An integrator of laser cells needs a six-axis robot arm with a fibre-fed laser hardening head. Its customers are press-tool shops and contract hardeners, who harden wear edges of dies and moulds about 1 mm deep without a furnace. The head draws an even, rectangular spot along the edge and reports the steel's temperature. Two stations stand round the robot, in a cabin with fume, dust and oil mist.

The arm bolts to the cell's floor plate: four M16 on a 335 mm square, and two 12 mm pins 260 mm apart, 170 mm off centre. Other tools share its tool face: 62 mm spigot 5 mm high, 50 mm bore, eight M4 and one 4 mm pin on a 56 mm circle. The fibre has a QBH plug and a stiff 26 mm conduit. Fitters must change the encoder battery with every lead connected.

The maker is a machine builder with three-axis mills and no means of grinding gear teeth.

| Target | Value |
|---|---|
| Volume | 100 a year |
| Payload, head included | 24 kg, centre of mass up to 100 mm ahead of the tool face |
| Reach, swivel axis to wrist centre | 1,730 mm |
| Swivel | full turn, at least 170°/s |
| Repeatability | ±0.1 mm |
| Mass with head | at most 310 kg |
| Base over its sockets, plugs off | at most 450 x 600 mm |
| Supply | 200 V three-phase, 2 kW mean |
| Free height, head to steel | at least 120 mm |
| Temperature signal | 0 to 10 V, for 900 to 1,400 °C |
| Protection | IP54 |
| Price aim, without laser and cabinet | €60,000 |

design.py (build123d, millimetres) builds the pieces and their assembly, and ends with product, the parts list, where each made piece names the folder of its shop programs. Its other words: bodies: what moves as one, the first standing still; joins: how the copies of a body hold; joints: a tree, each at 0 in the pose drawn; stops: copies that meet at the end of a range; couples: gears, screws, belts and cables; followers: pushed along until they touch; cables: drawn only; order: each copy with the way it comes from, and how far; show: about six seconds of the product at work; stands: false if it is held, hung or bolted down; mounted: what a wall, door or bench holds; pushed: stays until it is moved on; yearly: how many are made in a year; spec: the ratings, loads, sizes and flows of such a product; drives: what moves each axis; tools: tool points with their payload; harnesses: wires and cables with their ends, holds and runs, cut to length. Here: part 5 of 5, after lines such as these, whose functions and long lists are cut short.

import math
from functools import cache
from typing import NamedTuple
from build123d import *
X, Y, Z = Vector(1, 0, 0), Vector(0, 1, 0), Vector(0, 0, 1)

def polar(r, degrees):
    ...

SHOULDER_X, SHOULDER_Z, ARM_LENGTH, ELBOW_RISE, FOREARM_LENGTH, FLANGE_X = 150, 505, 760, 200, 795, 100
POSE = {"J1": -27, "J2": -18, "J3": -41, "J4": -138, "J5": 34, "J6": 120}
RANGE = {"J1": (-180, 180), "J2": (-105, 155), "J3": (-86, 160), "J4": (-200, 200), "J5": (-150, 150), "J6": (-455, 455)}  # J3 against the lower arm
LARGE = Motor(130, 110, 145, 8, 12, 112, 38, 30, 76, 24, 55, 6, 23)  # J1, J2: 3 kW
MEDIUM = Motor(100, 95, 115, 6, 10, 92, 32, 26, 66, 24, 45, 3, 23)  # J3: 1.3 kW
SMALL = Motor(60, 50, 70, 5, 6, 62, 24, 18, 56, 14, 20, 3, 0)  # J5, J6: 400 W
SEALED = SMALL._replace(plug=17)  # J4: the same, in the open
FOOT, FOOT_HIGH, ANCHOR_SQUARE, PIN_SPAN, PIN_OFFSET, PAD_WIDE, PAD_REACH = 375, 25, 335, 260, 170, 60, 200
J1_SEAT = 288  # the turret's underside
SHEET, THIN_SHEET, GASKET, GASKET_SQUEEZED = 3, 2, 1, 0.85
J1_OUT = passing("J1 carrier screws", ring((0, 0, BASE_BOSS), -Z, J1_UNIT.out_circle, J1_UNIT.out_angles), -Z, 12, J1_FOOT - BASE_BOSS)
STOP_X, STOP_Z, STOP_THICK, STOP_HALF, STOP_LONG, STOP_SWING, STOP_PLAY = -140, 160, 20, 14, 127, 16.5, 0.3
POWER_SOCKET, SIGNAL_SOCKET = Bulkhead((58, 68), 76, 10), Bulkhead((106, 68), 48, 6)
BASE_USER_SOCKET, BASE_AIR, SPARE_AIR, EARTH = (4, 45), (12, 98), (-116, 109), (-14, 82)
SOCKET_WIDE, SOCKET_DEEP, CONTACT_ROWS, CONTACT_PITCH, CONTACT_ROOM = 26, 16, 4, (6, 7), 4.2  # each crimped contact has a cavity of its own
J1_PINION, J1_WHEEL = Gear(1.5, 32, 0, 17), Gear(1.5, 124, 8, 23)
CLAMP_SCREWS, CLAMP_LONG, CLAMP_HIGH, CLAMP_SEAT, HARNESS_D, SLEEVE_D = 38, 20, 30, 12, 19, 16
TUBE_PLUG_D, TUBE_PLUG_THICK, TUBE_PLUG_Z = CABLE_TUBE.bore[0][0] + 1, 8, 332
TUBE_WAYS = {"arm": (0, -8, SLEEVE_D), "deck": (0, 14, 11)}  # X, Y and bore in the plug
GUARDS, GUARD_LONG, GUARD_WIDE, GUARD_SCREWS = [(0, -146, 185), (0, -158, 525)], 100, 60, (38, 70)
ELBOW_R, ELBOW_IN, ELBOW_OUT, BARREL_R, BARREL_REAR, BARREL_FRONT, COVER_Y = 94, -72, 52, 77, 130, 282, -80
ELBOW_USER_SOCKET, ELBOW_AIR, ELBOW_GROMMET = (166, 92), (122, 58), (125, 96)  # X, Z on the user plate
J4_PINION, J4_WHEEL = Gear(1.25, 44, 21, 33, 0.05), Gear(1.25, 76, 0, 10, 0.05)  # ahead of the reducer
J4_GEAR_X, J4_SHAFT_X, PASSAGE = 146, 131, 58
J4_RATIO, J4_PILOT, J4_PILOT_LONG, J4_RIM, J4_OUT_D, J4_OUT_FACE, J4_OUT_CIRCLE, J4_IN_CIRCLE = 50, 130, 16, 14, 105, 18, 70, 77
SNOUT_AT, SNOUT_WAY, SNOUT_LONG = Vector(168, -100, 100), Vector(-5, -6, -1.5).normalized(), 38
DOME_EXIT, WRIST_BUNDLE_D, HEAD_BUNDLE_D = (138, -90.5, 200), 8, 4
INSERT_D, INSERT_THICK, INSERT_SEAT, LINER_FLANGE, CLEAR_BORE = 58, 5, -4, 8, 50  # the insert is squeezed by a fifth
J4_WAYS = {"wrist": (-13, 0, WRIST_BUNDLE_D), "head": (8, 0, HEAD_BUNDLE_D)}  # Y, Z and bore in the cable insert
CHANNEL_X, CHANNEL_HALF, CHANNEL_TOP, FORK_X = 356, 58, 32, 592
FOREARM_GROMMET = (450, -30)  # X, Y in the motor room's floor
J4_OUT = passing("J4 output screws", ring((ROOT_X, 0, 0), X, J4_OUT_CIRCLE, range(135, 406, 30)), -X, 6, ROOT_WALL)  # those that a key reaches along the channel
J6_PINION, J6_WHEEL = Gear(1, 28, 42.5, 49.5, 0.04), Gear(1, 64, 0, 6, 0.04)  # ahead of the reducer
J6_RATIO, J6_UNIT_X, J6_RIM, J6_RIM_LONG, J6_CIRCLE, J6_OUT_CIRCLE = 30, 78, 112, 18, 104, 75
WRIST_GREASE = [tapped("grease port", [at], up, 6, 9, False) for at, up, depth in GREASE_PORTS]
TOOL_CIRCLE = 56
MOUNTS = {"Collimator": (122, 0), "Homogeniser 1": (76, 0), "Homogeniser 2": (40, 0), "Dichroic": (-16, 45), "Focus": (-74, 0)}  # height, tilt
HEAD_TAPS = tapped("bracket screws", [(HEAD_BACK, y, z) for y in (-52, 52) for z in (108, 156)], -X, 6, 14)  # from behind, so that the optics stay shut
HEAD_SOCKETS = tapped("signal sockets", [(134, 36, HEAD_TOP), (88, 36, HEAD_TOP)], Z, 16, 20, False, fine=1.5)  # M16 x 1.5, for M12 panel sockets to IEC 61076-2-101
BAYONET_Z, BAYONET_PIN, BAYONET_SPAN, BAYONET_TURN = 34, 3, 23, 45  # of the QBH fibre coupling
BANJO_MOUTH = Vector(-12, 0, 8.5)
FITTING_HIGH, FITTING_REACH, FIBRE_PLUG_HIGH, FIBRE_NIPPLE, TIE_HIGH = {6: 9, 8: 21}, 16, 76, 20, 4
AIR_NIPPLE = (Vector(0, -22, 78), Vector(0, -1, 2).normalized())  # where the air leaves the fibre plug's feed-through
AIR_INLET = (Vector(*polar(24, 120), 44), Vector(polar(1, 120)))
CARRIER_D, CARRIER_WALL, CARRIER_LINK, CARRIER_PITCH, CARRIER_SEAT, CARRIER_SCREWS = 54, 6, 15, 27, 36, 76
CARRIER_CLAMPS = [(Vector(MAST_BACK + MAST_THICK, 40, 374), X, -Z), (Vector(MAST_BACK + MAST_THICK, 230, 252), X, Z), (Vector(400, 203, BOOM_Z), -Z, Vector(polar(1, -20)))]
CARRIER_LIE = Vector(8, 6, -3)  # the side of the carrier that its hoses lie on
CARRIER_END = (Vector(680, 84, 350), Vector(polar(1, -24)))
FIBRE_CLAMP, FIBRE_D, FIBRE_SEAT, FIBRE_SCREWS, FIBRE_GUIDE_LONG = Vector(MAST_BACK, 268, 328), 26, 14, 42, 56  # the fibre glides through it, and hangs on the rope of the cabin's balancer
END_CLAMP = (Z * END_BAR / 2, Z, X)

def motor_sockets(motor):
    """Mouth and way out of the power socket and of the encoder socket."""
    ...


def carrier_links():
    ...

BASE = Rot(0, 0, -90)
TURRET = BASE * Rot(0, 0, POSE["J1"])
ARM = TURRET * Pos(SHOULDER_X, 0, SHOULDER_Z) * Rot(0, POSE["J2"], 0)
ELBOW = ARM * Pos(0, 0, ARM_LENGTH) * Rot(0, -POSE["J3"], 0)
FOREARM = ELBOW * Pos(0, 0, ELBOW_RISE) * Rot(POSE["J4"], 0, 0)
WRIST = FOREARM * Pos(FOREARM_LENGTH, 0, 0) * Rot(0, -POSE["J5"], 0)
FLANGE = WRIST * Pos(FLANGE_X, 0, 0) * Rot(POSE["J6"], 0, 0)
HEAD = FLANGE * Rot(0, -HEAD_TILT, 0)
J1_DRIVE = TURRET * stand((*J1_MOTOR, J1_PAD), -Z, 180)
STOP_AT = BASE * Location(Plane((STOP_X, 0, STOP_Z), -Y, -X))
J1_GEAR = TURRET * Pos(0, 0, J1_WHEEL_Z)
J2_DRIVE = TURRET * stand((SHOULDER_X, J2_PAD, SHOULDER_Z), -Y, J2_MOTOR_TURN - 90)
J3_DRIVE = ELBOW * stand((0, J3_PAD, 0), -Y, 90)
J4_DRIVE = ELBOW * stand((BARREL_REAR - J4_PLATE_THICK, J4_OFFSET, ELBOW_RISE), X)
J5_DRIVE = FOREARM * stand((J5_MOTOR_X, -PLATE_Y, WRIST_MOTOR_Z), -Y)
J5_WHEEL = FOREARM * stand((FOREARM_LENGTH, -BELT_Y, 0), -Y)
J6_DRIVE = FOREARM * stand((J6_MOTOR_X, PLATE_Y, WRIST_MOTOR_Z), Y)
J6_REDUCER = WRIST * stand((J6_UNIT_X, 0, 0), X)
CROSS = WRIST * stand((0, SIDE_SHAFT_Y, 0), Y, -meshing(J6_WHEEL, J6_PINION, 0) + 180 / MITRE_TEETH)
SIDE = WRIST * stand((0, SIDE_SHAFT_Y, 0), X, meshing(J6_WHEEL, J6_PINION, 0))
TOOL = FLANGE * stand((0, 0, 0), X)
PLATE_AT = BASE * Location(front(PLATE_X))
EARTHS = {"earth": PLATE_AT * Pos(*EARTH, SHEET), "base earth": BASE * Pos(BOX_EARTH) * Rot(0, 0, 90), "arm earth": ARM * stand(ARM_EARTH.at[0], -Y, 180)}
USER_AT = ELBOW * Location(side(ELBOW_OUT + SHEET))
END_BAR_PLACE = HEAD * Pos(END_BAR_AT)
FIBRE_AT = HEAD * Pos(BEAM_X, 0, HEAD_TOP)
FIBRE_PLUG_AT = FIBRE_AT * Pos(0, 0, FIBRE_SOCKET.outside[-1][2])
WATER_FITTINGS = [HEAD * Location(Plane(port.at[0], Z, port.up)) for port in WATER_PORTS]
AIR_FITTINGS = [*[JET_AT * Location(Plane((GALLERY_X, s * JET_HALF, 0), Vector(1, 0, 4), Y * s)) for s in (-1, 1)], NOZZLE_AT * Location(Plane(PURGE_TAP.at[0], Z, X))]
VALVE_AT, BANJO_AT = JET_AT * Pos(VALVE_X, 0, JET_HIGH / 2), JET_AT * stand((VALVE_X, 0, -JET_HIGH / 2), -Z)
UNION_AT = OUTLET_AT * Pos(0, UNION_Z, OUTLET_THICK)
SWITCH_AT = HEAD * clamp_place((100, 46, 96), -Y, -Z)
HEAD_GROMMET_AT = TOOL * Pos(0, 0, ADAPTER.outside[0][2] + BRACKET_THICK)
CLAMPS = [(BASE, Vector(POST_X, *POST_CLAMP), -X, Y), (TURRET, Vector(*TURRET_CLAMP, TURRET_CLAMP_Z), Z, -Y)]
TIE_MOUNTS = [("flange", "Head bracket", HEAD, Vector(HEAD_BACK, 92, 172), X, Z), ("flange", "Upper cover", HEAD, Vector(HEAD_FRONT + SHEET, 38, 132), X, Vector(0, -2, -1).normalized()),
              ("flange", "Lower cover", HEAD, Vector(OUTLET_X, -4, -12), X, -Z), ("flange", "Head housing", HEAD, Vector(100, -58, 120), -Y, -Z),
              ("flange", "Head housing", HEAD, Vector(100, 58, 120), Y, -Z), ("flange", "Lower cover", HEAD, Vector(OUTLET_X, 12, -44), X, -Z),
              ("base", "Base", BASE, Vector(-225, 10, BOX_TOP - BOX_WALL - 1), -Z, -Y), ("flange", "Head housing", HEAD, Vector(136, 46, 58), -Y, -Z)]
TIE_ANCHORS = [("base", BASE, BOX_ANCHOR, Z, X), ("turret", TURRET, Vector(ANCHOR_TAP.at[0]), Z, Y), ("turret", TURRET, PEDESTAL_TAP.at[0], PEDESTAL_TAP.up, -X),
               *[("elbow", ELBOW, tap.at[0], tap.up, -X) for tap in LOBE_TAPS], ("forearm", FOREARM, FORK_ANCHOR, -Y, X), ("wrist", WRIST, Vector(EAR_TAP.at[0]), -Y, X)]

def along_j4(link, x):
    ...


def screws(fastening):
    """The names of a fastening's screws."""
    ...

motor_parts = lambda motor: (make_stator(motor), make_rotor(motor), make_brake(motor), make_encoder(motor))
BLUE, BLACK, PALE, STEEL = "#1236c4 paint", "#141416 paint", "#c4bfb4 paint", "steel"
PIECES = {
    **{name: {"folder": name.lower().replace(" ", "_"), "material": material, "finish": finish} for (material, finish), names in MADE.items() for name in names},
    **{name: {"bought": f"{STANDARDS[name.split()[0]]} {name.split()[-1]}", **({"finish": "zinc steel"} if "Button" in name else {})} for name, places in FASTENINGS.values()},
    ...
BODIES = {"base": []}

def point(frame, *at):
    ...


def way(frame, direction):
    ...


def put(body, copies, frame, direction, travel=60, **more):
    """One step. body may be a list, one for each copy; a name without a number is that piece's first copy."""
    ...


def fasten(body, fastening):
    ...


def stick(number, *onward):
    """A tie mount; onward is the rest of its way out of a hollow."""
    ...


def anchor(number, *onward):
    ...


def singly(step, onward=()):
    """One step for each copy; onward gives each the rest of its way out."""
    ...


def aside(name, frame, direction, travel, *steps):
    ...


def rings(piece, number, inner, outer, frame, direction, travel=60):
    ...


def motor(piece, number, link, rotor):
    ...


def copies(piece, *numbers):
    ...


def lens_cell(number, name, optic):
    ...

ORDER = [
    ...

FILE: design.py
    put("base", copies("Carrier washer", *range(1, len(J1_OUT.at) + 1)), BASE, -Z, 220), fasten("base", "J1 carrier"),
    *aside("floor cover", BASE, -Z, 110, put("base", "Floor cover", BASE, Z), put("base", "Harness post", BASE, Z), fasten("base", "harness post")), fasten("base", "floor cover"),
    fasten("turret", "J1 grease"), put("turret", "Buffer", TURRET, Z, 20), put("turret", "Zero plate", TURRET, Y, 20), anchor(2), anchor(3),
    *aside("J2 reducer", TURRET, -Y, 160, put(["turret", "lower arm"], ["J2 reducer case", "J2 reducer carrier"], TURRET, Z), put("turret", "J2 O-ring", TURRET, Y)),
    fasten("turret", "J2 case"), fasten("turret", "J2 grease"),
    *aside("J1 motor", TURRET, Z, 260, motor("Main motor", 1, "turret", "J1 rotor"),
           put("J1 rotor", "J1 pinion", TURRET, -Z), put("J1 rotor", "J1 end washer", TURRET, -Z), fasten("J1 rotor", "J1 pinion")),
    fasten("turret", "J1 motor"),
    *aside("J2 motor", TURRET, Y, 180, motor("Main motor", 2, "turret", "J2 rotor"),
           put("J2 rotor", "Input shaft-1", TURRET, -Y), put("J2 rotor", "J2 reducer sun", TURRET, -Y), fasten("J2 rotor", "J2 sun")),
    fasten("turret", "J2 motor"),
    put("lower arm", "Lower arm", ARM, -Y, 160), fasten("lower arm", "J2 output"), put("lower arm", "Earth lock washer-3", ARM, -Y), fasten("lower arm", "arm earth"),
    *aside("elbow", ELBOW, Y, 80,
           put("elbow", "Elbow housing", ELBOW, Z),
           *aside("J3 reducer", ELBOW, -Y, 80, put(["elbow", "lower arm"], ["J3 reducer case", "J3 reducer carrier"], ELBOW, Z), put("elbow", "J3 O-ring", ELBOW, Y)),
           fasten("elbow", "J3 case"), fasten("elbow", "J3 grease"), fasten("elbow", "J4 grease"), fasten("elbow", "tooling plug 1"), fasten("elbow", "tooling plug 2"),
           *aside("J3 motor", ELBOW, Y, 180, motor("J3 motor", 1, "elbow", "J3 rotor"),
                  put("J3 rotor", "Input shaft-2", ELBOW, -Y), put("J3 rotor", "J3 reducer sun", ELBOW, -Y), fasten("J3 rotor", "J3 sun")),
           fasten("elbow", "J3 motor")),
    fasten("lower arm", "J3 output"), fasten("lower arm", "arm grease"),
    *aside("J4 reducer", ELBOW, X, 170, put(["elbow", "forearm", "J4 input"], ["J4 reducer case", "J4 reducer output", "J4 wave generator"], ELBOW, Z),
           put("J4 input", "J4 shaft", ELBOW, -X), fasten("J4 input", "J4 shaft") | {"travel": 105}, put("J4 input", "J4 gear", ELBOW, -X)),
    fasten("elbow", "J4 case"), rings("J4 bearing", 1, "J4 input", "elbow", ELBOW, -X),
    put("forearm", "Forearm", FOREARM, X), *singly(fasten("forearm", "J4 output") | {"travel": 140}, [way(FOREARM, Z * -120)] * len(J4_OUT.at)),
    put("elbow", "J4 liner", ELBOW, -X, 210),
    put("elbow", "Cable insert", ELBOW, -X), put("elbow", "Gland plate", ELBOW, -X), fasten("elbow", "J4 liner"),
    *aside("J4 motor", ELBOW, -X, 70, motor("J4 motor", 1, "elbow", "J4 rotor"), put("elbow", "J4 motor plate", ELBOW, X),
           put("J4 rotor", "J4 pinion", ELBOW, X), put("J4 rotor", "J4 end washer", ELBOW, X), fasten("J4 rotor", "J4 pinion")),
    fasten("elbow", "J4 motor"), anchor(4), anchor(5),
    *aside("wrist", FOREARM, X, 140,
           put("wrist", "Wrist body", WRIST, Z), put("wrist", "J6 rear seal", WRIST, X),
           *aside("side shaft", WRIST, X, 70,
                  put("side shaft", "Side shaft", WRIST, X), rings("Side bearing", 2, "side shaft", "wrist", WRIST, -X), put("side shaft", "Spacer-2", WRIST, -X),
                  rings("Side bearing", 1, "side shaft", "wrist", WRIST, -X), put("side shaft", "Spacer-1", WRIST, -X),
                  put("side shaft", "Mitre gear-2", WRIST, -X), put("side shaft", "Cross pin-2", SIDE, X)),
           put("wrist", "Bearing keeper", WRIST, X, path=[way(WRIST, Y * -30), way(WRIST, X * 40)]), fasten("wrist", "side keeper"),
           *aside("nose", WRIST, X, 50,
                  put("wrist", "Wrist nose", WRIST, X), put(["wrist", "flange", "J6 input"], ["J6 reducer case", "J6 reducer output", "J6 wave generator"], WRIST, -X), fasten("wrist", "J6 case"),
                  put("J6 input", "Ring gear", WRIST, -X), put("flange", "Tool flange", WRIST, X), fasten("flange", "J6 output")),
           fasten("wrist", "nose"), *[fasten("wrist", f"wrist grease {k + 1}") for k in range(len(WRIST_GREASE))],
           put(["wrist", "forearm", "J5 input"], ["J5 flexspline", "J5 circular spline", "J5 wave generator"], WRIST, -Y), fasten("wrist", "J5 case")),
    *aside("J5 housing", FOREARM, -Y, 60,
           put("forearm", "J5 housing", FOREARM, -Y), rings("Pulley bearing", 1, "J5 input", "forearm", FOREARM, Y), put("forearm", "J5 seal", FOREARM, Y), put("J5 input", "Spacer-3", FOREARM, -Y),
           rings("Pulley bearing", 2, "J5 input", "forearm", FOREARM, -Y), put("J5 input", "J5 shaft", FOREARM, -Y)),
    fasten("forearm", "J5 output"), fasten("J5 input", "J5 shaft"),
    *aside("trunnion", WRIST, Y, 60,
           # a tube through the seal's empty seat backs the first bearing's inner ring; the second bearing is pressed by both rings at once
           put("wrist", "Trunnion", WRIST, Y), rings("Pulley bearing", 3, "cross shaft", "wrist", WRIST, Y), put("cross shaft", "Cross shaft", WRIST, Y), put("wrist", "Cross seal", WRIST, -Y),
           rings("Cross bearing", 1, "cross shaft", "wrist", WRIST, -Y), put("cross shaft", "Mitre gear-1", WRIST, -Y), put("cross shaft", "Cross pin-1", CROSS, X)),
    fasten("wrist", "trunnion"), rings("J5 bearing", 1, "wrist", "forearm", WRIST, Y), fasten("forearm", "J5 keepers"),
    *aside("J5 motor", FOREARM, -Y, 140, motor("Wrist motor", 1, "forearm", "J5 rotor"),
           put("J5 rotor", "Motor pulley-1", FOREARM, -Y), fasten("J5 rotor", "J5 set"), put("forearm", "Motor plate-1", FOREARM, -Y), fasten("forearm", "J5 motor")),
    put("forearm", "J5 belt", FOREARM, -Y, 30), put("J5 input", "J5 pulley", WRIST, -Y), fasten("J5 input", "J5 pulley"), fasten("forearm", "J5 plate"),
    *aside("J6 motor", FOREARM, Y, 140, motor("Wrist motor", 2, "forearm", "J6 rotor"),
           put("J6 rotor", "Motor pulley-2", FOREARM, Y), fasten("J6 rotor", "J6 set"), put("forearm", "Motor plate-2", FOREARM, Y), fasten("forearm", "J6 motor")),
    put("forearm", "J6 belt", FOREARM, Y, 30), put("cross shaft", "J6 pulley", WRIST, Y), fasten("cross shaft", "J6 pulley"), fasten("forearm", "J6 plate"),
    anchor(6, Z * -60), anchor(7, Z * -90), put("forearm", "Grommet-2", FOREARM, -Z),
    put("elbow", "Cable cover", ELBOW, -Y), put("elbow", "Snout cap", ELBOW, -Y, path=[way(ELBOW, Z * -20), way(ELBOW, Y * -100)]), fasten("elbow", "cable cover"), put("elbow", "Grommet-3", ELBOW, -X, 30),
    put("turret", "Tube plug", TURRET, Z, 40), put("base", "Harness clamp-1", BASE, -X, 300), fasten("base", "post clamp") | {"travel": 300},
    put("turret", "Harness clamp-2", TURRET, Z, 25),
    *singly(fasten("turret", "turret clamp") | {"travel": 34}, [way(TURRET, Y * -150)] * 2),
    put("lower arm", copies("Harness guard", 1, 2), ARM, -Y), fasten("lower arm", "guards"),
    *aside("user plate", ELBOW, Y, 60,
           put("elbow", "User plate", ELBOW, Y), put("elbow", ["User socket-2", "Air port-2", "Grommet-1"], ELBOW, Y), put("elbow", "Port nut-2", ELBOW, -Y), fasten("elbow", "elbow user socket")),
    fasten("elbow", "user plate"), put("base", "Plate gasket", BASE, -X),
    *aside("connector plate", BASE, -X, 60,
           put("base", "Connector plate", BASE, -X), put("base", copies("Long standoff", 1, 2, 3, 4), BASE, -X), put("base", "Battery board", BASE, X), fasten("base", "battery board"),
           *[put("base", [f"{kind} socket", f"{kind} insert"], BASE, -X) for kind in ("Power", "Signal")], put("base", ["User socket", "Air port", "Blanking plug"], BASE, -X), put("base", "Port nut", BASE, X),
           fasten("base", "sockets"), fasten("base", "base user socket"), put("base", "Earth lock washer", BASE, X), fasten("base", "earth"), put("base", "Nut M5", BASE, -X)),
    fasten("base", "connector plate"), put("base", ["Battery cover", "Option cover"], BASE, -X),
    fasten("base", "battery cover"), fasten("base", "option cover"), put("base", "Junction lid", BASE, Z), fasten("base", "junction lid"),
    put("forearm", "Side gasket-1", FOREARM, -Y), put("forearm", "Side cover-1", FOREARM, -Y), fasten("forearm", "right cover"),
    put("forearm", "Wear plate", FOREARM, -Y), fasten("forearm", "wear plate"),
    put("forearm", "Side gasket-2", FOREARM, Y), put("forearm", "Side cover-2", FOREARM, Y), fasten("forearm", "left cover"), fasten("forearm", "fork 1"), fasten("forearm", "fork 2"),
    put("flange", "Tool pin", TOOL, Z), put("flange", "Head adapter", TOOL, Z), fasten("flange", "adapter"), put("flange", ["Dowel-1", "Diamond pin-1"], TOOL, Z),
    put("flange", "Head bracket", TOOL, Z), fasten("flange", "bracket"), put("flange", "Head grommet", TOOL, Z), put("flange", "Carrier end bar", HEAD, Z, 30), fasten("flange", "end bar"),
    *aside("head", HEAD, X, 60,
           put("flange", "Head housing", HEAD, X), put("flange", ["Dowel-2", "Diamond pin-2"], HEAD, -X), stick(8, X * 40), put("flange", "Thermal switch", HEAD, X, 90),
           put("flange", copies("Head socket", 1, 2), HEAD, Z), put("flange", "Fibre socket", HEAD, Z), fasten("flange", "fibre socket"), put("flange", "Breather", HEAD, Z),
           *[step for k, (name, optic) in enumerate(zip(MOUNTS, ("Collimating lens", "Lens array-1", "Lens array-2", "Dichroic mirror", "Focusing lens")), 1)
             for step in aside(name, HEAD, X, 90, *lens_cell(k, name, optic))],
           fasten("flange", "mounts"),
           *aside("nozzle", HEAD, -Z, 40, put("flange", "Nozzle", HEAD, Z), put("flange", "Cover glass", HEAD, Z), put("flange", "Glass seal", HEAD, Z)),
           fasten("flange", "nozzle"), put("flange", "Air elbow-3", HEAD, X), put("flange", "Water elbow-1", HEAD, -Y), put("flange", "Return elbow", HEAD, Y),
           *aside("pyrometer", HEAD, Y, 50,
                  put("flange", "Pyrometer cover", HEAD, Y), put("flange", copies("Standoff", 1, 2), HEAD, Y),
                  *aside("sensor", HEAD, -Y, 40, put("flange", "Pyrometer tube", HEAD, -Y), put("flange", "Pyrometer lens", HEAD, -Y), put("flange", "Blocking filter", HEAD, -Y),
                         put("flange", "Pyrometer board", HEAD, Y), fasten("flange", "pyrometer tube")),
                  fasten("flange", "pyrometer board")),
           fasten("flange", "pyrometer cover"), put("flange", "Upper cover", HEAD, X), fasten("flange", "upper cover"), put("flange", "Lower cover", HEAD, X), fasten("flange", "lower cover")),
    *singly(fasten("flange", "head"), [way(HEAD, Y * 3 * y) for x, y, z in HEAD_TAPS.at]),
    *aside("outlet", HEAD, X, 50,
           put("flange", "Outlet bracket", HEAD, X), fasten("flange", "shield"),
           *aside("jet bar", HEAD, X, 40, put("flange", "Jet bar", HEAD, X), put("flange", "Air elbow-1", HEAD, -Y), put("flange", "Air elbow-2", HEAD, Y),
                  put("flange", "Air valve", HEAD, Z), put("flange", "Purge banjo", HEAD, -Z)),
           fasten("flange", "jet bar"), put("flange", "Air union", HEAD, X), fasten("flange", "air union")),
    fasten("flange", "outlet"),
    *[stick(k) for k in range(1, 7)],
    put("elbow", "Carrier mast", ELBOW, Z), fasten("elbow", "mast"),
    *[step for k, copy in enumerate(("Carrier clamp-1", "Carrier guide-1", "Carrier guide-2")) for step in (put("elbow", copy, ELBOW, CARRIER_CLAMPS[k][1], 30), *singly(fasten("elbow", f"carrier clamp {k + 1}")))],
    put("flange", "Carrier clamp-2", HEAD, Z, 30), fasten("flange", "end clamp"),
    put("elbow", "Cable carrier", ELBOW, Z, in_place="threaded"),
    put("flange", "Fibre plug", HEAD, Z) | {"turn": {"at": FIBRE_AT.position, "axis": way(HEAD, Z), "angle": BAYONET_TURN}}, fasten("flange", "plug lock"),
    put("elbow", "Fibre clamp", ELBOW, -X, 30), fasten("elbow", "fibre clamp"),
]

JOINS = [
    *[[a, b, "press"] for a, b in (
        ("J1 seal-1", "Base-1"), ("Stop pivot-1", "Base-1"), ("J5 seal-1", "J5 housing-1"), ("Cross seal-1", "Trunnion-1"), ("Clocking pin-1", "Optic mount-2"), ("Clocking pin-2", "Optic mount-3"),
        ("Cable tube-1", "Turret-1"), ("J1 dog-1", "Turret-1"), ("J4 gear-1", "J4 shaft-1"), ("J4 bearing outer-1", "Elbow housing-1"), ("J4 bearing inner-1", "J4 shaft-1"), ("J6 rear seal-1", "Wrist body-1"),
        ("Ring gear-1", "J6 wave generator-1"), ("Tool pin-1", "Tool flange-1"), ("Cross pin-1", "Cross shaft-1"), ("Cross pin-2", "Side shaft-1"), ("Cross pin-1", "Mitre gear-1"), ("Cross pin-2", "Mitre gear-2"),
        ("Gear bearing outer-1", "Centre gear-1"), ("Gear bearing outer-2", "Centre gear-1"),
        ("J5 housing-1", "Forearm-1"), ("Pulley bearing outer-1", "J5 housing-1"), ("Pulley bearing outer-2", "J5 housing-1"),
        ("J5 bearing inner-1", "Trunnion-1"), ("J5 bearing outer-1", "Forearm-1"), ("Side bearing outer-1", "Wrist body-1"), ("Cross bearing outer-1", "Trunnion-1"), ("Pulley bearing outer-3", "Trunnion-1"),
        ("Cross bearing inner-1", "Cross shaft-1"), ("Pulley bearing inner-3", "Cross shaft-1"))],
    *[[a, b, "press"] for a, b in (("Grommet-1", "User plate-1"), ("Grommet-2", "Forearm-1"), ("Grommet-3", "Cable cover-1"), ("Head grommet-1", "Head bracket-1"), ("Tube plug-1", "Cable tube-1"))],
    *[[f"Long standoff-{k}", "Connector plate-1", "press"] for k in range(1, 5)], *[[f"Standoff-{k}", "Pyrometer cover-1", "press"] for k in (1, 2)],
    *[[f"Tie mount-{k}", under + "-1", "glue"] for k, (body, under, *place) in enumerate(TIE_MOUNTS, 1)],
    ["Zero plate-1", "Turret-1", "glue"], ["Thermal switch-1", "Head housing-1", "glue"], ["Blocking filter-1", "Pyrometer tube-1", "glue"], ["Pyrometer lens-1", "Pyrometer tube-1", "glue"],
    *[[f"{pin}-{k}", piece, "press"] for pin in ("Dowel", "Diamond pin") for k, piece in enumerate(("Head adapter-1", "Head housing-1"), 1)],
    ["Cable carrier-1", "Carrier clamp-1", "clamp"],
]


# ---------------------------------------------------------------- joints and drives
def hinge(name, on, moves, frame, axis):
    limits = {"range": [end - POSE[name] for end in RANGE[name]]} if name in RANGE else {}
    return {"name": name, "type": "hinge", "on": on, "moves": moves, "at": frame.position, "axis": way(frame, axis), **limits}


def shaft(name, on, frame, axis=Z):
    return hinge(name, on, name, frame, axis)


def couple(follows, drive, follower, driver, **how):
    return {"follows": follows, "drive": drive, "between": [follower, driver], **how}


# The ranges are the controller's, for the bare arm. With this head, the cell's soft limits keep J4 to J6 within the slack of the carrier and the fibre.
JOINTS = [
    hinge("J1", "base", "turret", TURRET * Pos(0, 0, J1_SEAT), Z), hinge("J2", "turret", "lower arm", ARM, Y), hinge("J3", "lower arm", "elbow", ELBOW, -Y),
    hinge("J4", "elbow", "forearm", FOREARM * Pos(BARREL_FRONT, 0, 0), X), hinge("J5", "forearm", "wrist", WRIST, -Y), hinge("J6", "wrist", "flange", FLANGE, X),
    {**shaft("J1 stop", "base", STOP_AT), "range": [-2 * STOP_SWING, 0]},
    shaft("centre gear", "turret", J1_GEAR), shaft("J1 rotor", "turret", J1_DRIVE, -Z), shaft("J2 rotor", "turret", J2_DRIVE, -Z), shaft("J3 rotor", "elbow", J3_DRIVE),
    shaft("J4 input", "elbow", along_j4(ELBOW, J4_GEAR_X)), shaft("J4 rotor", "elbow", J4_DRIVE), shaft("J5 input", "forearm", J5_WHEEL), shaft("J5 rotor", "forearm", J5_DRIVE),
    shaft("J6 input", "wrist", J6_REDUCER), shaft("side shaft", "wrist", SIDE), shaft("cross shaft", "wrist", CROSS), shaft("J6 rotor", "forearm", J6_DRIVE)]
COUPLES = [
    couple("centre gear", "J1", "J1 reducer sun-1", "J1 reducer carrier-1", ratio=-36.75, unit=True),
    couple("J1 rotor", "centre gear", "J1 pinion-1", "Centre gear-1", ratio=-J1_WHEEL.teeth / J1_PINION.teeth),
    couple("J2 rotor", "J2", "J2 reducer sun-1", "J2 reducer carrier-1", ratio=145.6, unit=True),
    couple("J3 rotor", "J3", "J3 reducer sun-1", "J3 reducer carrier-1", ratio=-126, unit=True),
    couple("J4 input", "J4", "J4 wave generator-1", "J4 reducer output-1", ratio=-J4_RATIO, unit=True),
    couple("J4 rotor", "J4 input", "J4 pinion-1", "J4 gear-1", ratio=-J4_WHEEL.teeth / J4_PINION.teeth),
    couple("J5 input", "J5", "J5 wave generator-1", "J5 flexspline-1", ratio=-80, unit=True),
    couple("J5 rotor", "J5 input", "Motor pulley-1", "J5 pulley-1", belt="J5 belt-1"),
    couple("J6 input", "J6", "J6 wave generator-1", "J6 reducer output-1", ratio=-J6_RATIO, unit=True),
    couple("side shaft", "J6 input", "Side shaft-1", "Ring gear-1", ratio=-J6_WHEEL.teeth / J6_PINION.teeth),
    couple("cross shaft", "side shaft", "Mitre gear-1", "Mitre gear-2", ratio=-1),
    couple("J6 rotor", "cross shaft", "Motor pulley-2", "J6 pulley-1", belt="J6 belt-1")]  # J5's own turn also goes into this belt
# Overall ratios 142, 146, 126, 86, 80 and 55: at full speed the motors run at 4400 to 5900 rpm. Each axis ends in its reducer, which divides the
# play of the gears ahead of it to under 1 arcmin. No torque is over what the motor gives through its gearing (85% in a cycloidal unit, 75% in a
# strain wave unit), or over the reducer's limit for mean or starting torque. Torques hold up to the motors' rated speed, and fall above it.
# J2's peak is for emergency stops (3260 N m on J1's main bearing, which allows 4900); the controller starts and stops it with 2200 N m at most.
DRIVES = [{"joint": joint, "by": [f"{piece} stator-{k}", f"{piece} rotor-{k}"], "rated": rated, "peak": peak, "speed": speed, "brake": True, **({"with": "J5"} if joint == "J6" else {})}
          for joint, piece, k, rated, peak, speed in (("J1", "Main motor", 1, 980, 2450, 197), ("J2", "Main motor", 2, 1175, 3062, 190), ("J3", "J3 motor", 1, 412, 1029, 210),
                                                      ("J4", "J4 motor", 1, 80, 160, 410), ("J5", "Wrist motor", 1, 60, 96, 410), ("J6", "Wrist motor", 2, 30.4, 60, 620))]


# ---------------------------------------------------------------- wiring
# Supply, all from the controller's cabinet, which holds the fuses, and whose stop circuit cuts the amplifiers and lets the brakes fall:
#   200 V three-phase from amplifiers 1 to 6, 15 / 15 / 7 / 2.5 / 2.5 / 2.5 A: power socket, four wires to each motor
#   protective earth: power socket, a wire each to the connector plate, the base and the lower arm; the other links through their motors' frames
#   24 V from the brake supply, 0.8 / 0.8 / 0.6 / 0.3 / 0.3 / 0.3 A: power socket, two wires to each brake
#   5 V, 0.55 A, and a data pair for each encoder: signal socket, battery board, a screened cable to each encoder
#   3.6 V from the lithium cell on the battery board, 3.35 V at the encoders: the same cables
#   frame ground (FG): each encoder cable's screen, from the encoder's case to the battery board, and by its four standoffs to the earthed connector plate
#   24 V, 20 mA, for the pyrometer, and its 0 to 10 V back: user sockets, through the hollow wrist, head socket 1
#   24 V, 10 mA, the laser's interlock loop: the same way, head socket 2, thermal switch and fibre receiver in series
def end(copy, by, frame, at, out, **more):
    return {"on": copy, "by": by, "at": point(frame, at), "out": way(frame, out), **more}


def hold(frame, at, along, **how):
    return {**how, "at": point(frame, at), "along": way(frame, along)}


def saddled(copy, frame, foot, out, along, d):
    return hold(frame, Vector(foot) + out * d / 2, along, by=copy)


def tied(number, d):
    frame, foot, out, along = TIE_MOUNTS[number - 1][2:]
    return hold(frame, foot + out * (TIE_HIGH + d / 2), along, tie=f"Tie mount-{number}")


def anchored(number, d):
    frame, foot, out, along = TIE_ANCHORS[number - 1][1:]
    return hold(frame, foot + out * (TIE_HIGH + d / 2), along, tie=f"Tie anchor-{number}")


def covered(cover, *via):
    return {"via": list(via), "cover": cover}


def cored(kind, start, finish, nets, first=1):
    colours = ("brown", "white", "blue", "black", "grey", "pink")
    return {"kind": kind, "from": start, "to": finish, "cores": [[net, str(first + k), str(first + k), colours[k], 0.1] for k, net in enumerate(nets)]}


def hose(name, d, start, finish, *via, **holds):
    return {"name": name, "ends": {"a": start, "b": finish}, "holds": holds, "runs": [["a", *via, "b"]], "cables": [{"kind": "white PU hose", "d": d, "from": "a", "to": "b"}]}


def mouth(copy, frame, thread):
    return end(copy, "fitting", frame, (FITTING_REACH, 0, FITTING_HIGH[thread]), X)


def led(frame, *points):
    return [point(frame, p) for p in points]


# motor part's copy, place, motor, phase wire, amps, brake amps
SERVOS = {1: ("Main motor {}-1", J1_DRIVE, LARGE, "AWG12", 15, 0.8), 2: ("Main motor {}-2", J2_DRIVE, LARGE, "AWG12", 15, 0.8), 3: ("J3 motor {}-1", J3_DRIVE, MEDIUM, "AWG18", 7, 0.6),
          4: ("J4 motor {}-1", J4_DRIVE, SEALED, "AWG22", 2.5, 0.3), 5: ("Wrist motor {}-1", J5_DRIVE, SMALL, "AWG22", 2.5, 0.3), 6: ("Wrist motor {}-2", J6_DRIVE, SMALL, "AWG22", 2.5, 0.3)}


def servo_ends(k, copy, frame, motor, *rating):
    power, encoder = motor_sockets(motor)
    part, plugs, lie = ("brake", (f"M{motor.plug} 6", "M12 8"), {"exit": way(frame, Z)}) if motor.plug else ("encoder", ("Micro-Fit 2x3", "JST PA 7"), {"row": way(frame, X)})
    more, sideways = {"keyed": f"label J{k}", **lie}, {"exit": way(frame, {1: Y, 4: (Z - Y).normalized()}.get(k, -Y))} if motor.plug else {}
    return {f"m{k}": end(copy.format(part), plugs[0], frame, *power, **more), f"e{k}": end(copy.format("encoder"), plugs[1], frame, *encoder, **more | sideways)}


def servo_wires(k, start, finish):
    """start, finish: an end, and this motor's pins there."""
    size, amps, brake = SERVOS[k][3:]
    cores = [(f"U{k}", size, "red", amps), (f"V{k}", size, "white", amps), (f"W{k}", size, "black", amps), ("PE", size, "green-yellow", 0), (f"B{k}+", "AWG24", "brown", brake), (f"B{k}-", "AWG24", "blue", brake)]
    return [[net, *(f"{name}.{pins[n]}" for name, pins in (start, finish)), f"{gauge} PTFE 600 V {colour}", load] for n, (net, gauge, colour, load) in enumerate(cores)]


def power_pins(k):
    """In the power socket, the motors have pins 1 to 24, the earth wires 25 to 27, and the brakes 29 to 40."""
    return "power", [*range(4 * k - 3, 4 * k + 1), 27 + 2 * k, 28 + 2 * k]


def crimped(piece, size, **rating):
    """An insert that is loaded on the bench, and goes through the plate into its socket."""
    return end(f"{piece} socket-1", f"heavy-duty {CONTACT_ROWS * size.contacts}", PLATE_AT, (*size.at, SOCKET_DEEP), Z, drawn=f"{piece} insert-1", row=way(PLATE_AT, Y), **rating)


def encoder_cable(k, start, finish):
    cores = [("+5V", "red", 0.1), ("GND", "black", 0.1), (f"D{k}+", "blue", 0), (f"D{k}-", "white", 0), ("VBAT", "orange", 0), ("GND", "grey", 0), ("FG", "screen", 0)]
    return {"kind": "3x2x0.08 screened twisted pair robot cable", "d": 3.6, "from": start[0], "to": finish[0],
            "cores": [[net, str(start[1][n]), str(finish[1][n]), colour, amps] for n, (net, colour, amps) in enumerate(cores)]}


# J5 and J6 have a harness of their own, with two plug pairs under the elbow's cover
WRIST_AXES, ELBOW_PLUGS = (5, 6), {"m": ("Micro-Fit 2x6", (204, -94, 160)), "e": ("Micro-Fit 2x7", (232, -94, 165))}


def plugged(name, kind, before=0):
    """An end, and the pins of a motor (m) or an encoder (e) there, after so many others."""
    count = {"m": 6, "e": 7}[kind]
    return name, range(before * count + 1, (before + 1) * count + 1)


def reached(kind, k):
    """Where the arm's harness ends for a motor (m) or an encoder (e)."""
    return plugged(f"wrist {kind}", kind, WRIST_AXES.index(k)) if k in WRIST_AXES else plugged(f"{kind}{k}", kind)


def elbow_plugs(out, other):
    return {f"wrist {kind}": {"by": by, "body": "elbow", "at": point(ELBOW, at), "out": way(ELBOW, out), "row": way(ELBOW, X), "mates": f"{other}.wrist {kind}"} for kind, (by, at) in ELBOW_PLUGS.items()}


HEAD_NETS, DATA_NETS = ["+24V", "TEMP", "GND", "GND", "LOOP1", "LOOP2"], ["+5V_IN", "GND", *[f"D{k}{s}" for k in SERVOS for s in "+-"], "FG"]
ARM_HARNESS = {
    "name": "Arm", "after": "Grommet-2",
    "ends": {"power": crimped("Power", POWER_SOCKET, amps=16, mm2=4),
             **{name: end(screws(name)[0], "ring M5", place, (0, 0, 1), -Y) for name, place in EARTHS.items()},
             "user in": end("User socket-1", "solder", PLATE_AT, (*BASE_USER_SOCKET, SOCKET_DEEP), Z), "air in": end("Air port-1", "fitting", PLATE_AT, (*BASE_AIR, SOCKET_DEEP), Z),
             "user out": end("User socket-2", "solder", USER_AT, (*ELBOW_USER_SOCKET, SOCKET_DEEP), Z), "air out": end("Air port-2", "fitting", USER_AT, (*ELBOW_AIR, SOCKET_DEEP), Z),
             **elbow_plugs(-Z, "Wrist"),
             **{f"b{k}": {"board": "Battery board-1", "ref": f"J{k + 1}", "keyed": f"label J{k}"} for k in SERVOS},
             **{name: plug for k, servo_data in SERVOS.items() if k not in WRIST_AXES for name, plug in servo_ends(k, *servo_data).items()}},
    "holds": {"board": hold(BASE, (-226, -62, 66), Vector(2, 3, 0)), "box": anchored(1, HARNESS_D), "post": saddled("Harness clamp-1", *CLAMPS[0], HARNESS_D),
              "turret": saddled("Harness clamp-2", *CLAMPS[1], HARNESS_D), "deck": anchored(2, TUBE_WAYS["deck"][2]), "J1 motor": anchored(3, 8),
              **{f"{name} plug": hold(TURRET, (x, y, TUBE_PLUG_Z + TUBE_PLUG_THICK / 2), Z, by="Tube plug-1") for name, (x, y, d) in TUBE_WAYS.items()}, "hub": hold(ARM, (0, -155, 118), Z),
              "guard 1": saddled("Harness guard-1", ARM, Vector(GUARDS[0]) - Z * (GUARD_LONG / 2 - 8), -Y, Z, SLEEVE_D),
              "guard 2": saddled("Harness guard-2", ARM, Vector(GUARDS[1]) + Z * (GUARD_LONG / 2 - 8), -Y, Z, SLEEVE_D),
              "snout": hold(ELBOW, SNOUT_AT + SNOUT_WAY * SNOUT_LONG / 2, -SNOUT_WAY, by="Cable cover-1"),
              "plate": hold(USER_AT, (*ELBOW_GROMMET, 2), -Z, by="Grommet-1"), "J4 motor": anchored(5, 6)},
    "runs": [*[[f"b{k}", length, "board"] for k, length in zip(SERVOS, (85, 75, 66, 85, 70, 65))], covered("tape", "board", 135, "box"), covered("ties", "power", 205, "box"),
             ["earth", 225, "box"], ["base earth", 130, "box"], ["arm earth", 100, "hub"], ["user in", 190, "box"], ["air in", 205, "box"], covered("braid", "box", 170, *led(BASE, (-105, -20, 42), (-60, -24, 52)), "post"),
             covered("braid", "post", 415, *led(BASE, (-18, 66, 66), (30, 56, 100), (28, 4, 156)), *led(TURRET, (0, -8, 220)), "arm plug", 130, *led(TURRET, (8, -36, 384)), "turret"),
             covered("braid", "post", 400, *led(BASE, (-24, 70, 80), (4, 66, 122), (6, 30, 166)), *led(TURRET, (0, 14, 220)), "deck plug", 110, *led(TURRET, (-6, 44, 370)), "deck"),
             covered("sleeve", "deck", 175, *led(TURRET, (-36, 128, 392), (-80, 122, 402)), "J1 motor"),
             covered("sleeve", "J1 motor", 200, *led(TURRET, (-190, 104, 402), (-238, 58, 430)), "m1"), ["J1 motor", 212, *led(TURRET, (-186, 112, 430), (-198, 112, 520)), "e1"],
             covered("sleeve", "deck", 330, *led(TURRET, (30, 122, 364), (120, 112, 372), (200, 84, 378)), "m2"), ["deck", 265, *led(TURRET, (10, 126, 378), (60, 170, 390), (120, 196, 398)), "e2"],
             covered("grey sleeve", "turret", 365, *led(TURRET, (40, -170, 385), (130, -185, 470)), *led(ARM, (0, -165, 70)), "hub", 25, "guard 1"),
             covered("grey sleeve", "guard 1", 425, *led(ARM, (0, -164, 355)), "guard 2"),
             covered("grey sleeve", "guard 2", 490, *led(ARM, (0, -180, 700)), *led(ELBOW, (50, -190, 50)), "snout"),
             *[["snout", length, *led(ELBOW, (172, -60, 100), (160, -20, 94)), name] for name, length in (("user out", 200), ("air out", 210), ("plate", 190))],
             covered("sleeve", "plate", 190, *led(ELBOW, (100, 84, 104), (40, 76, 112)), "m3"), ["plate", 220, *led(ELBOW, (100, 100, 100), (36, 110, 80)), "e3"],
             covered("sleeve", "plate", 160, *led(ELBOW, (140, 96, 125), (185, 96, 138)), "J4 motor"),
             covered("sleeve", "J4 motor", 135, "m4"), ["J4 motor", 148, "e4"],
             *[["snout", length, *led(ELBOW, (200, -72, 112)), name] for name, length in (("wrist m", 120), ("wrist e", 135))]],
    "wires": [*[wire for k in SERVOS for wire in servo_wires(k, power_pins(k), reached("m", k))],
              *[["PE", f"power.{pin}", f"{name}.1", "AWG12 PTFE green-yellow"] for pin, name in enumerate(EARTHS, 25)]],
    "cables": [*[encoder_cable(k, plugged(f"b{k}", "e"), reached("e", k)) for k in SERVOS], cored("3x2x0.14 screened twisted pair robot cable", "user in", "user out", HEAD_NETS),
               cored("2x2x0.14 screened twisted pair robot cable", "user in", "user out", ["TX+", "TX-", "RX+", "RX-"], 7),
               {"kind": "blue PU air hose", "d": 6, "from": "air in", "to": "air out"}]}
WRIST_HARNESS = {
    "name": "Wrist", "after": "Grommet-2",
    "ends": {**elbow_plugs(Z, "Arm"), **{name: plug for k in WRIST_AXES for name, plug in servo_ends(k, *SERVOS[k]).items()}},
    "holds": {"dome": hold(ELBOW, Vector(DOME_EXIT) + X * 3, -X, by="Grommet-3"),
              "insert": hold(ELBOW, (BARREL_REAR + INSERT_SEAT - INSERT_THICK / 2, J4_WAYS["wrist"][0], ELBOW_RISE), X, by="Cable insert-1"),
              "forearm": hold(FOREARM, (*FOREARM_GROMMET, CHANNEL_TOP + 3), Z, by="Grommet-2")},
    "runs": [["wrist m", 85, "dome"], ["wrist e", 110, "dome"], covered("sleeve", "dome", 150, *led(ELBOW, (82, -56, 200)), "insert"),
             covered("sleeve", "insert", 405, *led(FOREARM, (250, -4, 0), (340, 0, 0), (420, -15, -10)), "forearm"),
             *[["forearm", 175, *led(FOREARM, (450, 10, z), (470, 62, z)), name] for name, z in (("m5", 88), ("e5", 64))],
             *[["forearm", length, *led(FOREARM, (446, -44, 84), (425, -70, 84)), name] for name, length in (("m6", 140), ("e6", 120))]],
    "wires": [wire for k in WRIST_AXES for wire in servo_wires(k, reached("m", k), plugged(f"m{k}", "m"))],
    "cables": [encoder_cable(k, reached("e", k), plugged(f"e{k}", "e")) for k in WRIST_AXES]}
SIGNAL_LEAD = {
    "name": "Encoder signals", "after": "@connector plate",
    "ends": {"socket": crimped("Signal", SIGNAL_SOCKET, amps=5), "board": {"board": "Battery board-1", "ref": "J1"}},
    "holds": {"roof": tied(7, 5)},
    "runs": [covered("twisted", "socket", 160, "roof"), covered("twisted", "roof", 170, "board")],
    "wires": [[net, f"socket.{pin}", f"board.{pin}", "AWG24 PTFE " + ("red", "black", *("blue", "white") * 6, "green")[pin - 1], 0.55 * (pin < 3)] for pin, net in enumerate(DATA_NETS, 1)]}
HEAD_HARNESS = {
    "name": "Head",
    "ends": {"elbow": end("User socket-2", "M17 17", USER_AT, (*ELBOW_USER_SOCKET, -18), -Z, fitted_in_place=True),
             **{f"h{k}": end(f"Head socket-{k}", "M12 4", HEAD, Vector(at) + Z * 16, Z, fitted_in_place=True, keyed="AB"[k - 1] + "-coded") for k, at in enumerate(HEAD_SOCKETS.at, 1)}},
    "holds": {"insert": hold(ELBOW, (BARREL_REAR + INSERT_SEAT - INSERT_THICK / 2, J4_WAYS["head"][0], ELBOW_RISE), X, by="Cable insert-1"), "bracket": hold(HEAD_GROMMET_AT, (0, 0, -3), Z, by="Head grommet-1"), "wing": tied(1, 8),
              "lobe": anchored(4, HEAD_BUNDLE_D), "fork": anchored(6, HEAD_BUNDLE_D), "wrist": anchored(7, HEAD_BUNDLE_D)},
    "runs": [covered("green sleeve", "elbow", 230, *led(ELBOW, (180, 152, 125), (200, 124, 226)), "lobe"), covered("green sleeve", "lobe", 165, *led(ELBOW, (104, 66, 242), (88, 26, 218)), "insert"),
             covered("green sleeve", "insert", 475, *led(FOREARM, (250, 6, 0), (340, 10, -8), (460, 34, -4)), "fork"), covered("green sleeve", "fork", 268, *led(FOREARM, (740, 18, -10)), "wrist"),
             covered("green sleeve", "wrist", 252, *led(WRIST, *[(44 + 8 * k, *polar(17, 90 * k)) for k in range(8)]), "bracket"),  # coiled in the flange's bore
             covered("green conduit 5", "bracket", 262, *led(HEAD, (40, 40, 30), (66, 90, 90)), "wing"),
             covered("green conduit 5", "wing", 190, *led(HEAD, (84, 84, 240), (115, 52, 268)), "h1"), covered("green conduit 5", "wing", 150, *led(HEAD, (74, 84, 232), (82, 56, 252)), "h2")],
    "wires": [[net, f"elbow.{k + 1}", f"h{k // 4 + 1}.{k % 4 + 1}", "AWG24 PTFE " + colour, 0.02] for k, (net, colour) in enumerate(zip(HEAD_NETS, ("brown", "white", "blue", "black", "grey", "pink")))]}
INSIDE_SOCKETS = [end(f"Head socket-{k}", "solder", HEAD, Vector(at) - Z * 14, -Z, row=way(HEAD, X), pitch=2) for k, at in enumerate(HEAD_SOCKETS.at, 1)]
PYROMETER_LEAD = {
    "name": "Pyrometer", "after": "@pyrometer", "ends": {"socket": INSIDE_SOCKETS[0], "board": {"board": "Pyrometer board-1", "ref": "J1"}}, "holds": {"wall": tied(8, 2.4)},
    "runs": [covered("twisted", "socket", 102, "wall"), covered("twisted", "wall", 85, "board")],
    "wires": [[net, f"socket.{pin}", f"board.{pin}", "AWG26 PTFE " + colour, 0.02] for pin, (net, colour) in enumerate(zip(HEAD_NETS, ("brown", "white", "blue", "black")), 1)]}
INTERLOCK_LEAD = {
    "name": "Interlock", "after": "Fibre socket-1",
    "ends": {"socket": INSIDE_SOCKETS[1], "switch": end("Thermal switch-1", "lead", SWITCH_AT, (0, 8, 2), Y, row=way(SWITCH_AT, X), pitch=3),
             "fibre": end("Fibre socket-1", "lead", FIBRE_AT, (0, 11, -5), -Z, row=way(FIBRE_AT, X), pitch=2)},
    "holds": {"fork": hold(HEAD, (98, 41, 128), -Z)},
    "runs": [["socket", 32, "fork"], ["fibre", 55, "fork"], ["fork", 26, "switch"]],
    "wires": [[net, a, b, "AWG24 PTFE white", 0.01] for net, a, b in (("LOOP1", "socket.1", "switch.1"), ("LOOP", "switch.2", "fibre.1"), ("LOOP2", "fibre.2", "socket.2"))]}
HOSES = [
    hose("Air", 6, end("Fibre plug-1", "fitting", FIBRE_PLUG_AT, *AIR_NIPPLE), end("Air union-1", "fitting", UNION_AT, (0, 20, 4.5), Y),
         435, *led(HEAD, (118, -28, 370), (134, 14, 406), (146, 51, 318), (160, 95, 226), (165, 84, 165)), "upper", 168, *led(HEAD, (165, -6, 71)), "lower", 69, upper=tied(2, 6), lower=tied(3, 6)),
    *[hose(f"Air jets {k}", 4, end("Air union-1", "fitting", UNION_AT, (s * 11, -16, 4.5), -Y), mouth(f"Air elbow-{k}", AIR_FITTINGS[k - 1], 6), 112) for k, s in ((1, -1), (2, 1))],
    hose("Purge valve", 4, end("Air union-1", "fitting", UNION_AT, (0, -16, 4.5), -Y), end("Air valve-1", "fitting", VALVE_AT, (0, 0, 30), Z), 53),
    hose("Purge", 4, end("Purge banjo-1", "fitting", BANJO_AT, BANJO_MOUTH, -X), mouth("Air elbow-3", AIR_FITTINGS[2], 6), 80),
    hose("Water", 6, end("Fibre plug-1", "fitting", FIBRE_PLUG_AT, (0, -FIBRE_NIPPLE, 14), -Y), mouth("Water elbow-1", WATER_FITTINGS[0], 8), 160, "side", 215, side=tied(4, 6))]
HARNESSES = [ARM_HARNESS, WRIST_HARNESS, SIGNAL_LEAD, HEAD_HARNESS, PYROMETER_LEAD, INTERLOCK_LEAD, *HOSES]


# The head's outside lines: the source's armoured fibre, the chiller's flow and return in their sleeve, and the air from the elbow's port.
# They limit the wrist to less than its own range, and are drawn as they hang, without cut lengths
def past(body, frame, at, along):
    return [body, point(frame, at), way(frame, Vector(along).normalized())]


def carried(d, finish, angle, before, *on_head):
    """A hose through the carrier, at that angle round its axis."""
    across = lambda along: (CARRIER_LIE - along * CARRIER_LIE.dot(along)).normalized()
    inside = [(Plane(at, across(along), along).from_local_coords(polar(15, angle)), along) for at, along in carrier_links()[::-2][::-1]]
    return {"d": d, "finish": finish, "through": [past("elbow", ELBOW, *place) for place in before + inside] + [past("flange", *place) for place in on_head]}


FIBRE_SAG = [((537, 30, 707), (-9, -4, -4)), ((393, -30, 688), (-9, -3, 1)), ((211, -100, 791), (-6, -3, 8)), ((150, -150, 1000), (0, -2, 9))]
SLEEVE_SAG = [((-390, 40, 1305), (9, 0, -3)), ((-190, 20, 1285), (8, -2, 3))]
BALANCER, ROPE_WAY, FIBRE_HOOK = (200, -284, 1660), (-2, 0, -9), ((128, 278, 368), (5, -2, -9))  # the balancer stays on the cabin's rail
SLEEVE_END, GREEN = (Vector(184, 36, 398), (4, 2, -8)), "#3fae49 plastic"
CABLES = [
    {"d": FIBRE_D, "finish": "black rubber", "through": [*[past("base", Pos(), *place) for place in FIBRE_SAG], past("elbow", ELBOW, FIBRE_CLAMP - X * FIBRE_SEAT, Z),
                                                         past("elbow", ELBOW, (346, 201, 577), (9, -2, 5)), past("elbow", ELBOW, (620, 137, 638), (9, -2, 0)),
                                                         past("flange", FIBRE_PLUG_AT, (0, 0, FIBRE_PLUG_HIGH), -Z)]},
    {"d": 20, "finish": "black rubber", "through": [*[past("base", Pos(), *place) for place in SLEEVE_SAG], past("elbow", ELBOW, (118, -40, 320), (1, 4, 8)),
                                                    past("elbow", ELBOW, (146, 6, 416), (7, 5, 2)), past("elbow", ELBOW, *SLEEVE_END)]},
    {"d": 2.5, "finish": STEEL, "through": [past("base", Pos(), BALANCER, ROPE_WAY), past("elbow", ELBOW, *FIBRE_HOOK)]},
    {"d": CARRIER_D - 4, "finish": "black plastic", "through": [past("elbow", ELBOW, *CARRIER_END), past("flange", END_BAR_PLACE, END_CLAMP[0] + Z * CARRIER_SEAT, X)]},
    carried(9, GREEN, 19, [SLEEVE_END], (HEAD, (54, 66, 242), (9, 0, 1)), (FIBRE_PLUG_AT, (0, FIBRE_NIPPLE, 14), -Y)),
    carried(9, GREEN, -19, [SLEEVE_END], (HEAD, (54, 68, 226), (9, 0, -1)), (HEAD, (100, 66.5, 120), -Z), (WATER_FITTINGS[1], (FITTING_REACH, 0, FITTING_HIGH[8]), -X)),
    carried(6, "#3b6fe0 plastic", 60, [((ELBOW_AIR[0], ELBOW_OUT + SHEET + 22, ELBOW_AIR[1]), Y), ((160, 128, 190), (1, 0, 9)), ((168, 112, 390), (0, -1, 9)), ((180, 72, 424), (2, -9, -1))],
            (HEAD, (46, 54, 240), (9, -2, 1)), (FIBRE_PLUG_AT, AIR_INLET[0], -AIR_INLET[1]))]


TRACK = [(-11, -18, -27, 13, -2, -20), (4, 10, -10, 32, -17, -30), (11, 32, 13, 26, -22, -20), (14, 51, 40, -3, -19, 13), (16, 68, 69, -22, -10, 34), (17, 87, 102, -30, 4, 43)]
LIFTED, DIE_EDGE, AS_DRAWN = (14, 49, 51, -21, -8, 32), [(55, 24, 3, 39, -1, -19), (77, 21, 0, 55, -17, -19)], (0,) * 6


def go(angles, seconds, **how):
    return {"move": dict(zip(POSE, angles)), "seconds": seconds, **how}


product = {
    "name": "Six-axis laser hardening robot",
    "yearly": 100,
    "pieces": PIECES, "bodies": BODIES, "joins": JOINS, "joints": JOINTS, "couples": COUPLES, "drives": DRIVES,
    "stops": [{"joint": "J1 stop", "at": at, "between": ["Stop lever-1", f"Stop buffer-{k}"]} for k, at in enumerate((-2 * STOP_SWING, 0), 1)],
    "followers": [{"joint": "J1 stop", "between": ["Stop lever-1", "J1 dog-1"], "pushed": True}],
    "tools": [{"on": "Tool flange-1", "at": FLANGE.position, "payload_kg": 24}],
    "harnesses": HARNESSES, "cables": CABLES,
    "order": ORDER,
    "show": [go(TRACK[0], 0.7), *[go(angles, 0.6, steady=True) for angles in TRACK[1:]], go(LIFTED, 0.5),
             go(DIE_EDGE[0], 0.7), go(DIE_EDGE[1], 0.8, steady=True), go(AS_DRAWN, 0.8)],
    "stands": False, "mounted": ["Base-1"],  # by the floor's four M16 bolts and two pins
    "spec": {"grams": 276000, "volts": 200, "watts": 2000, "mates": [["Tool flange-1", f"PCD {TOOL_CIRCLE}"], ["Base-1", f"holes {ANCHOR_SQUARE}"]],
             "flows": [{"of": "water", "bar": 4, "bore": 2.5, **{port: point(place, FITTING_REACH / 2, 0, FITTING_HIGH[8]) for port, place in zip(("in", "out"), WATER_FITTINGS)}}]},
}
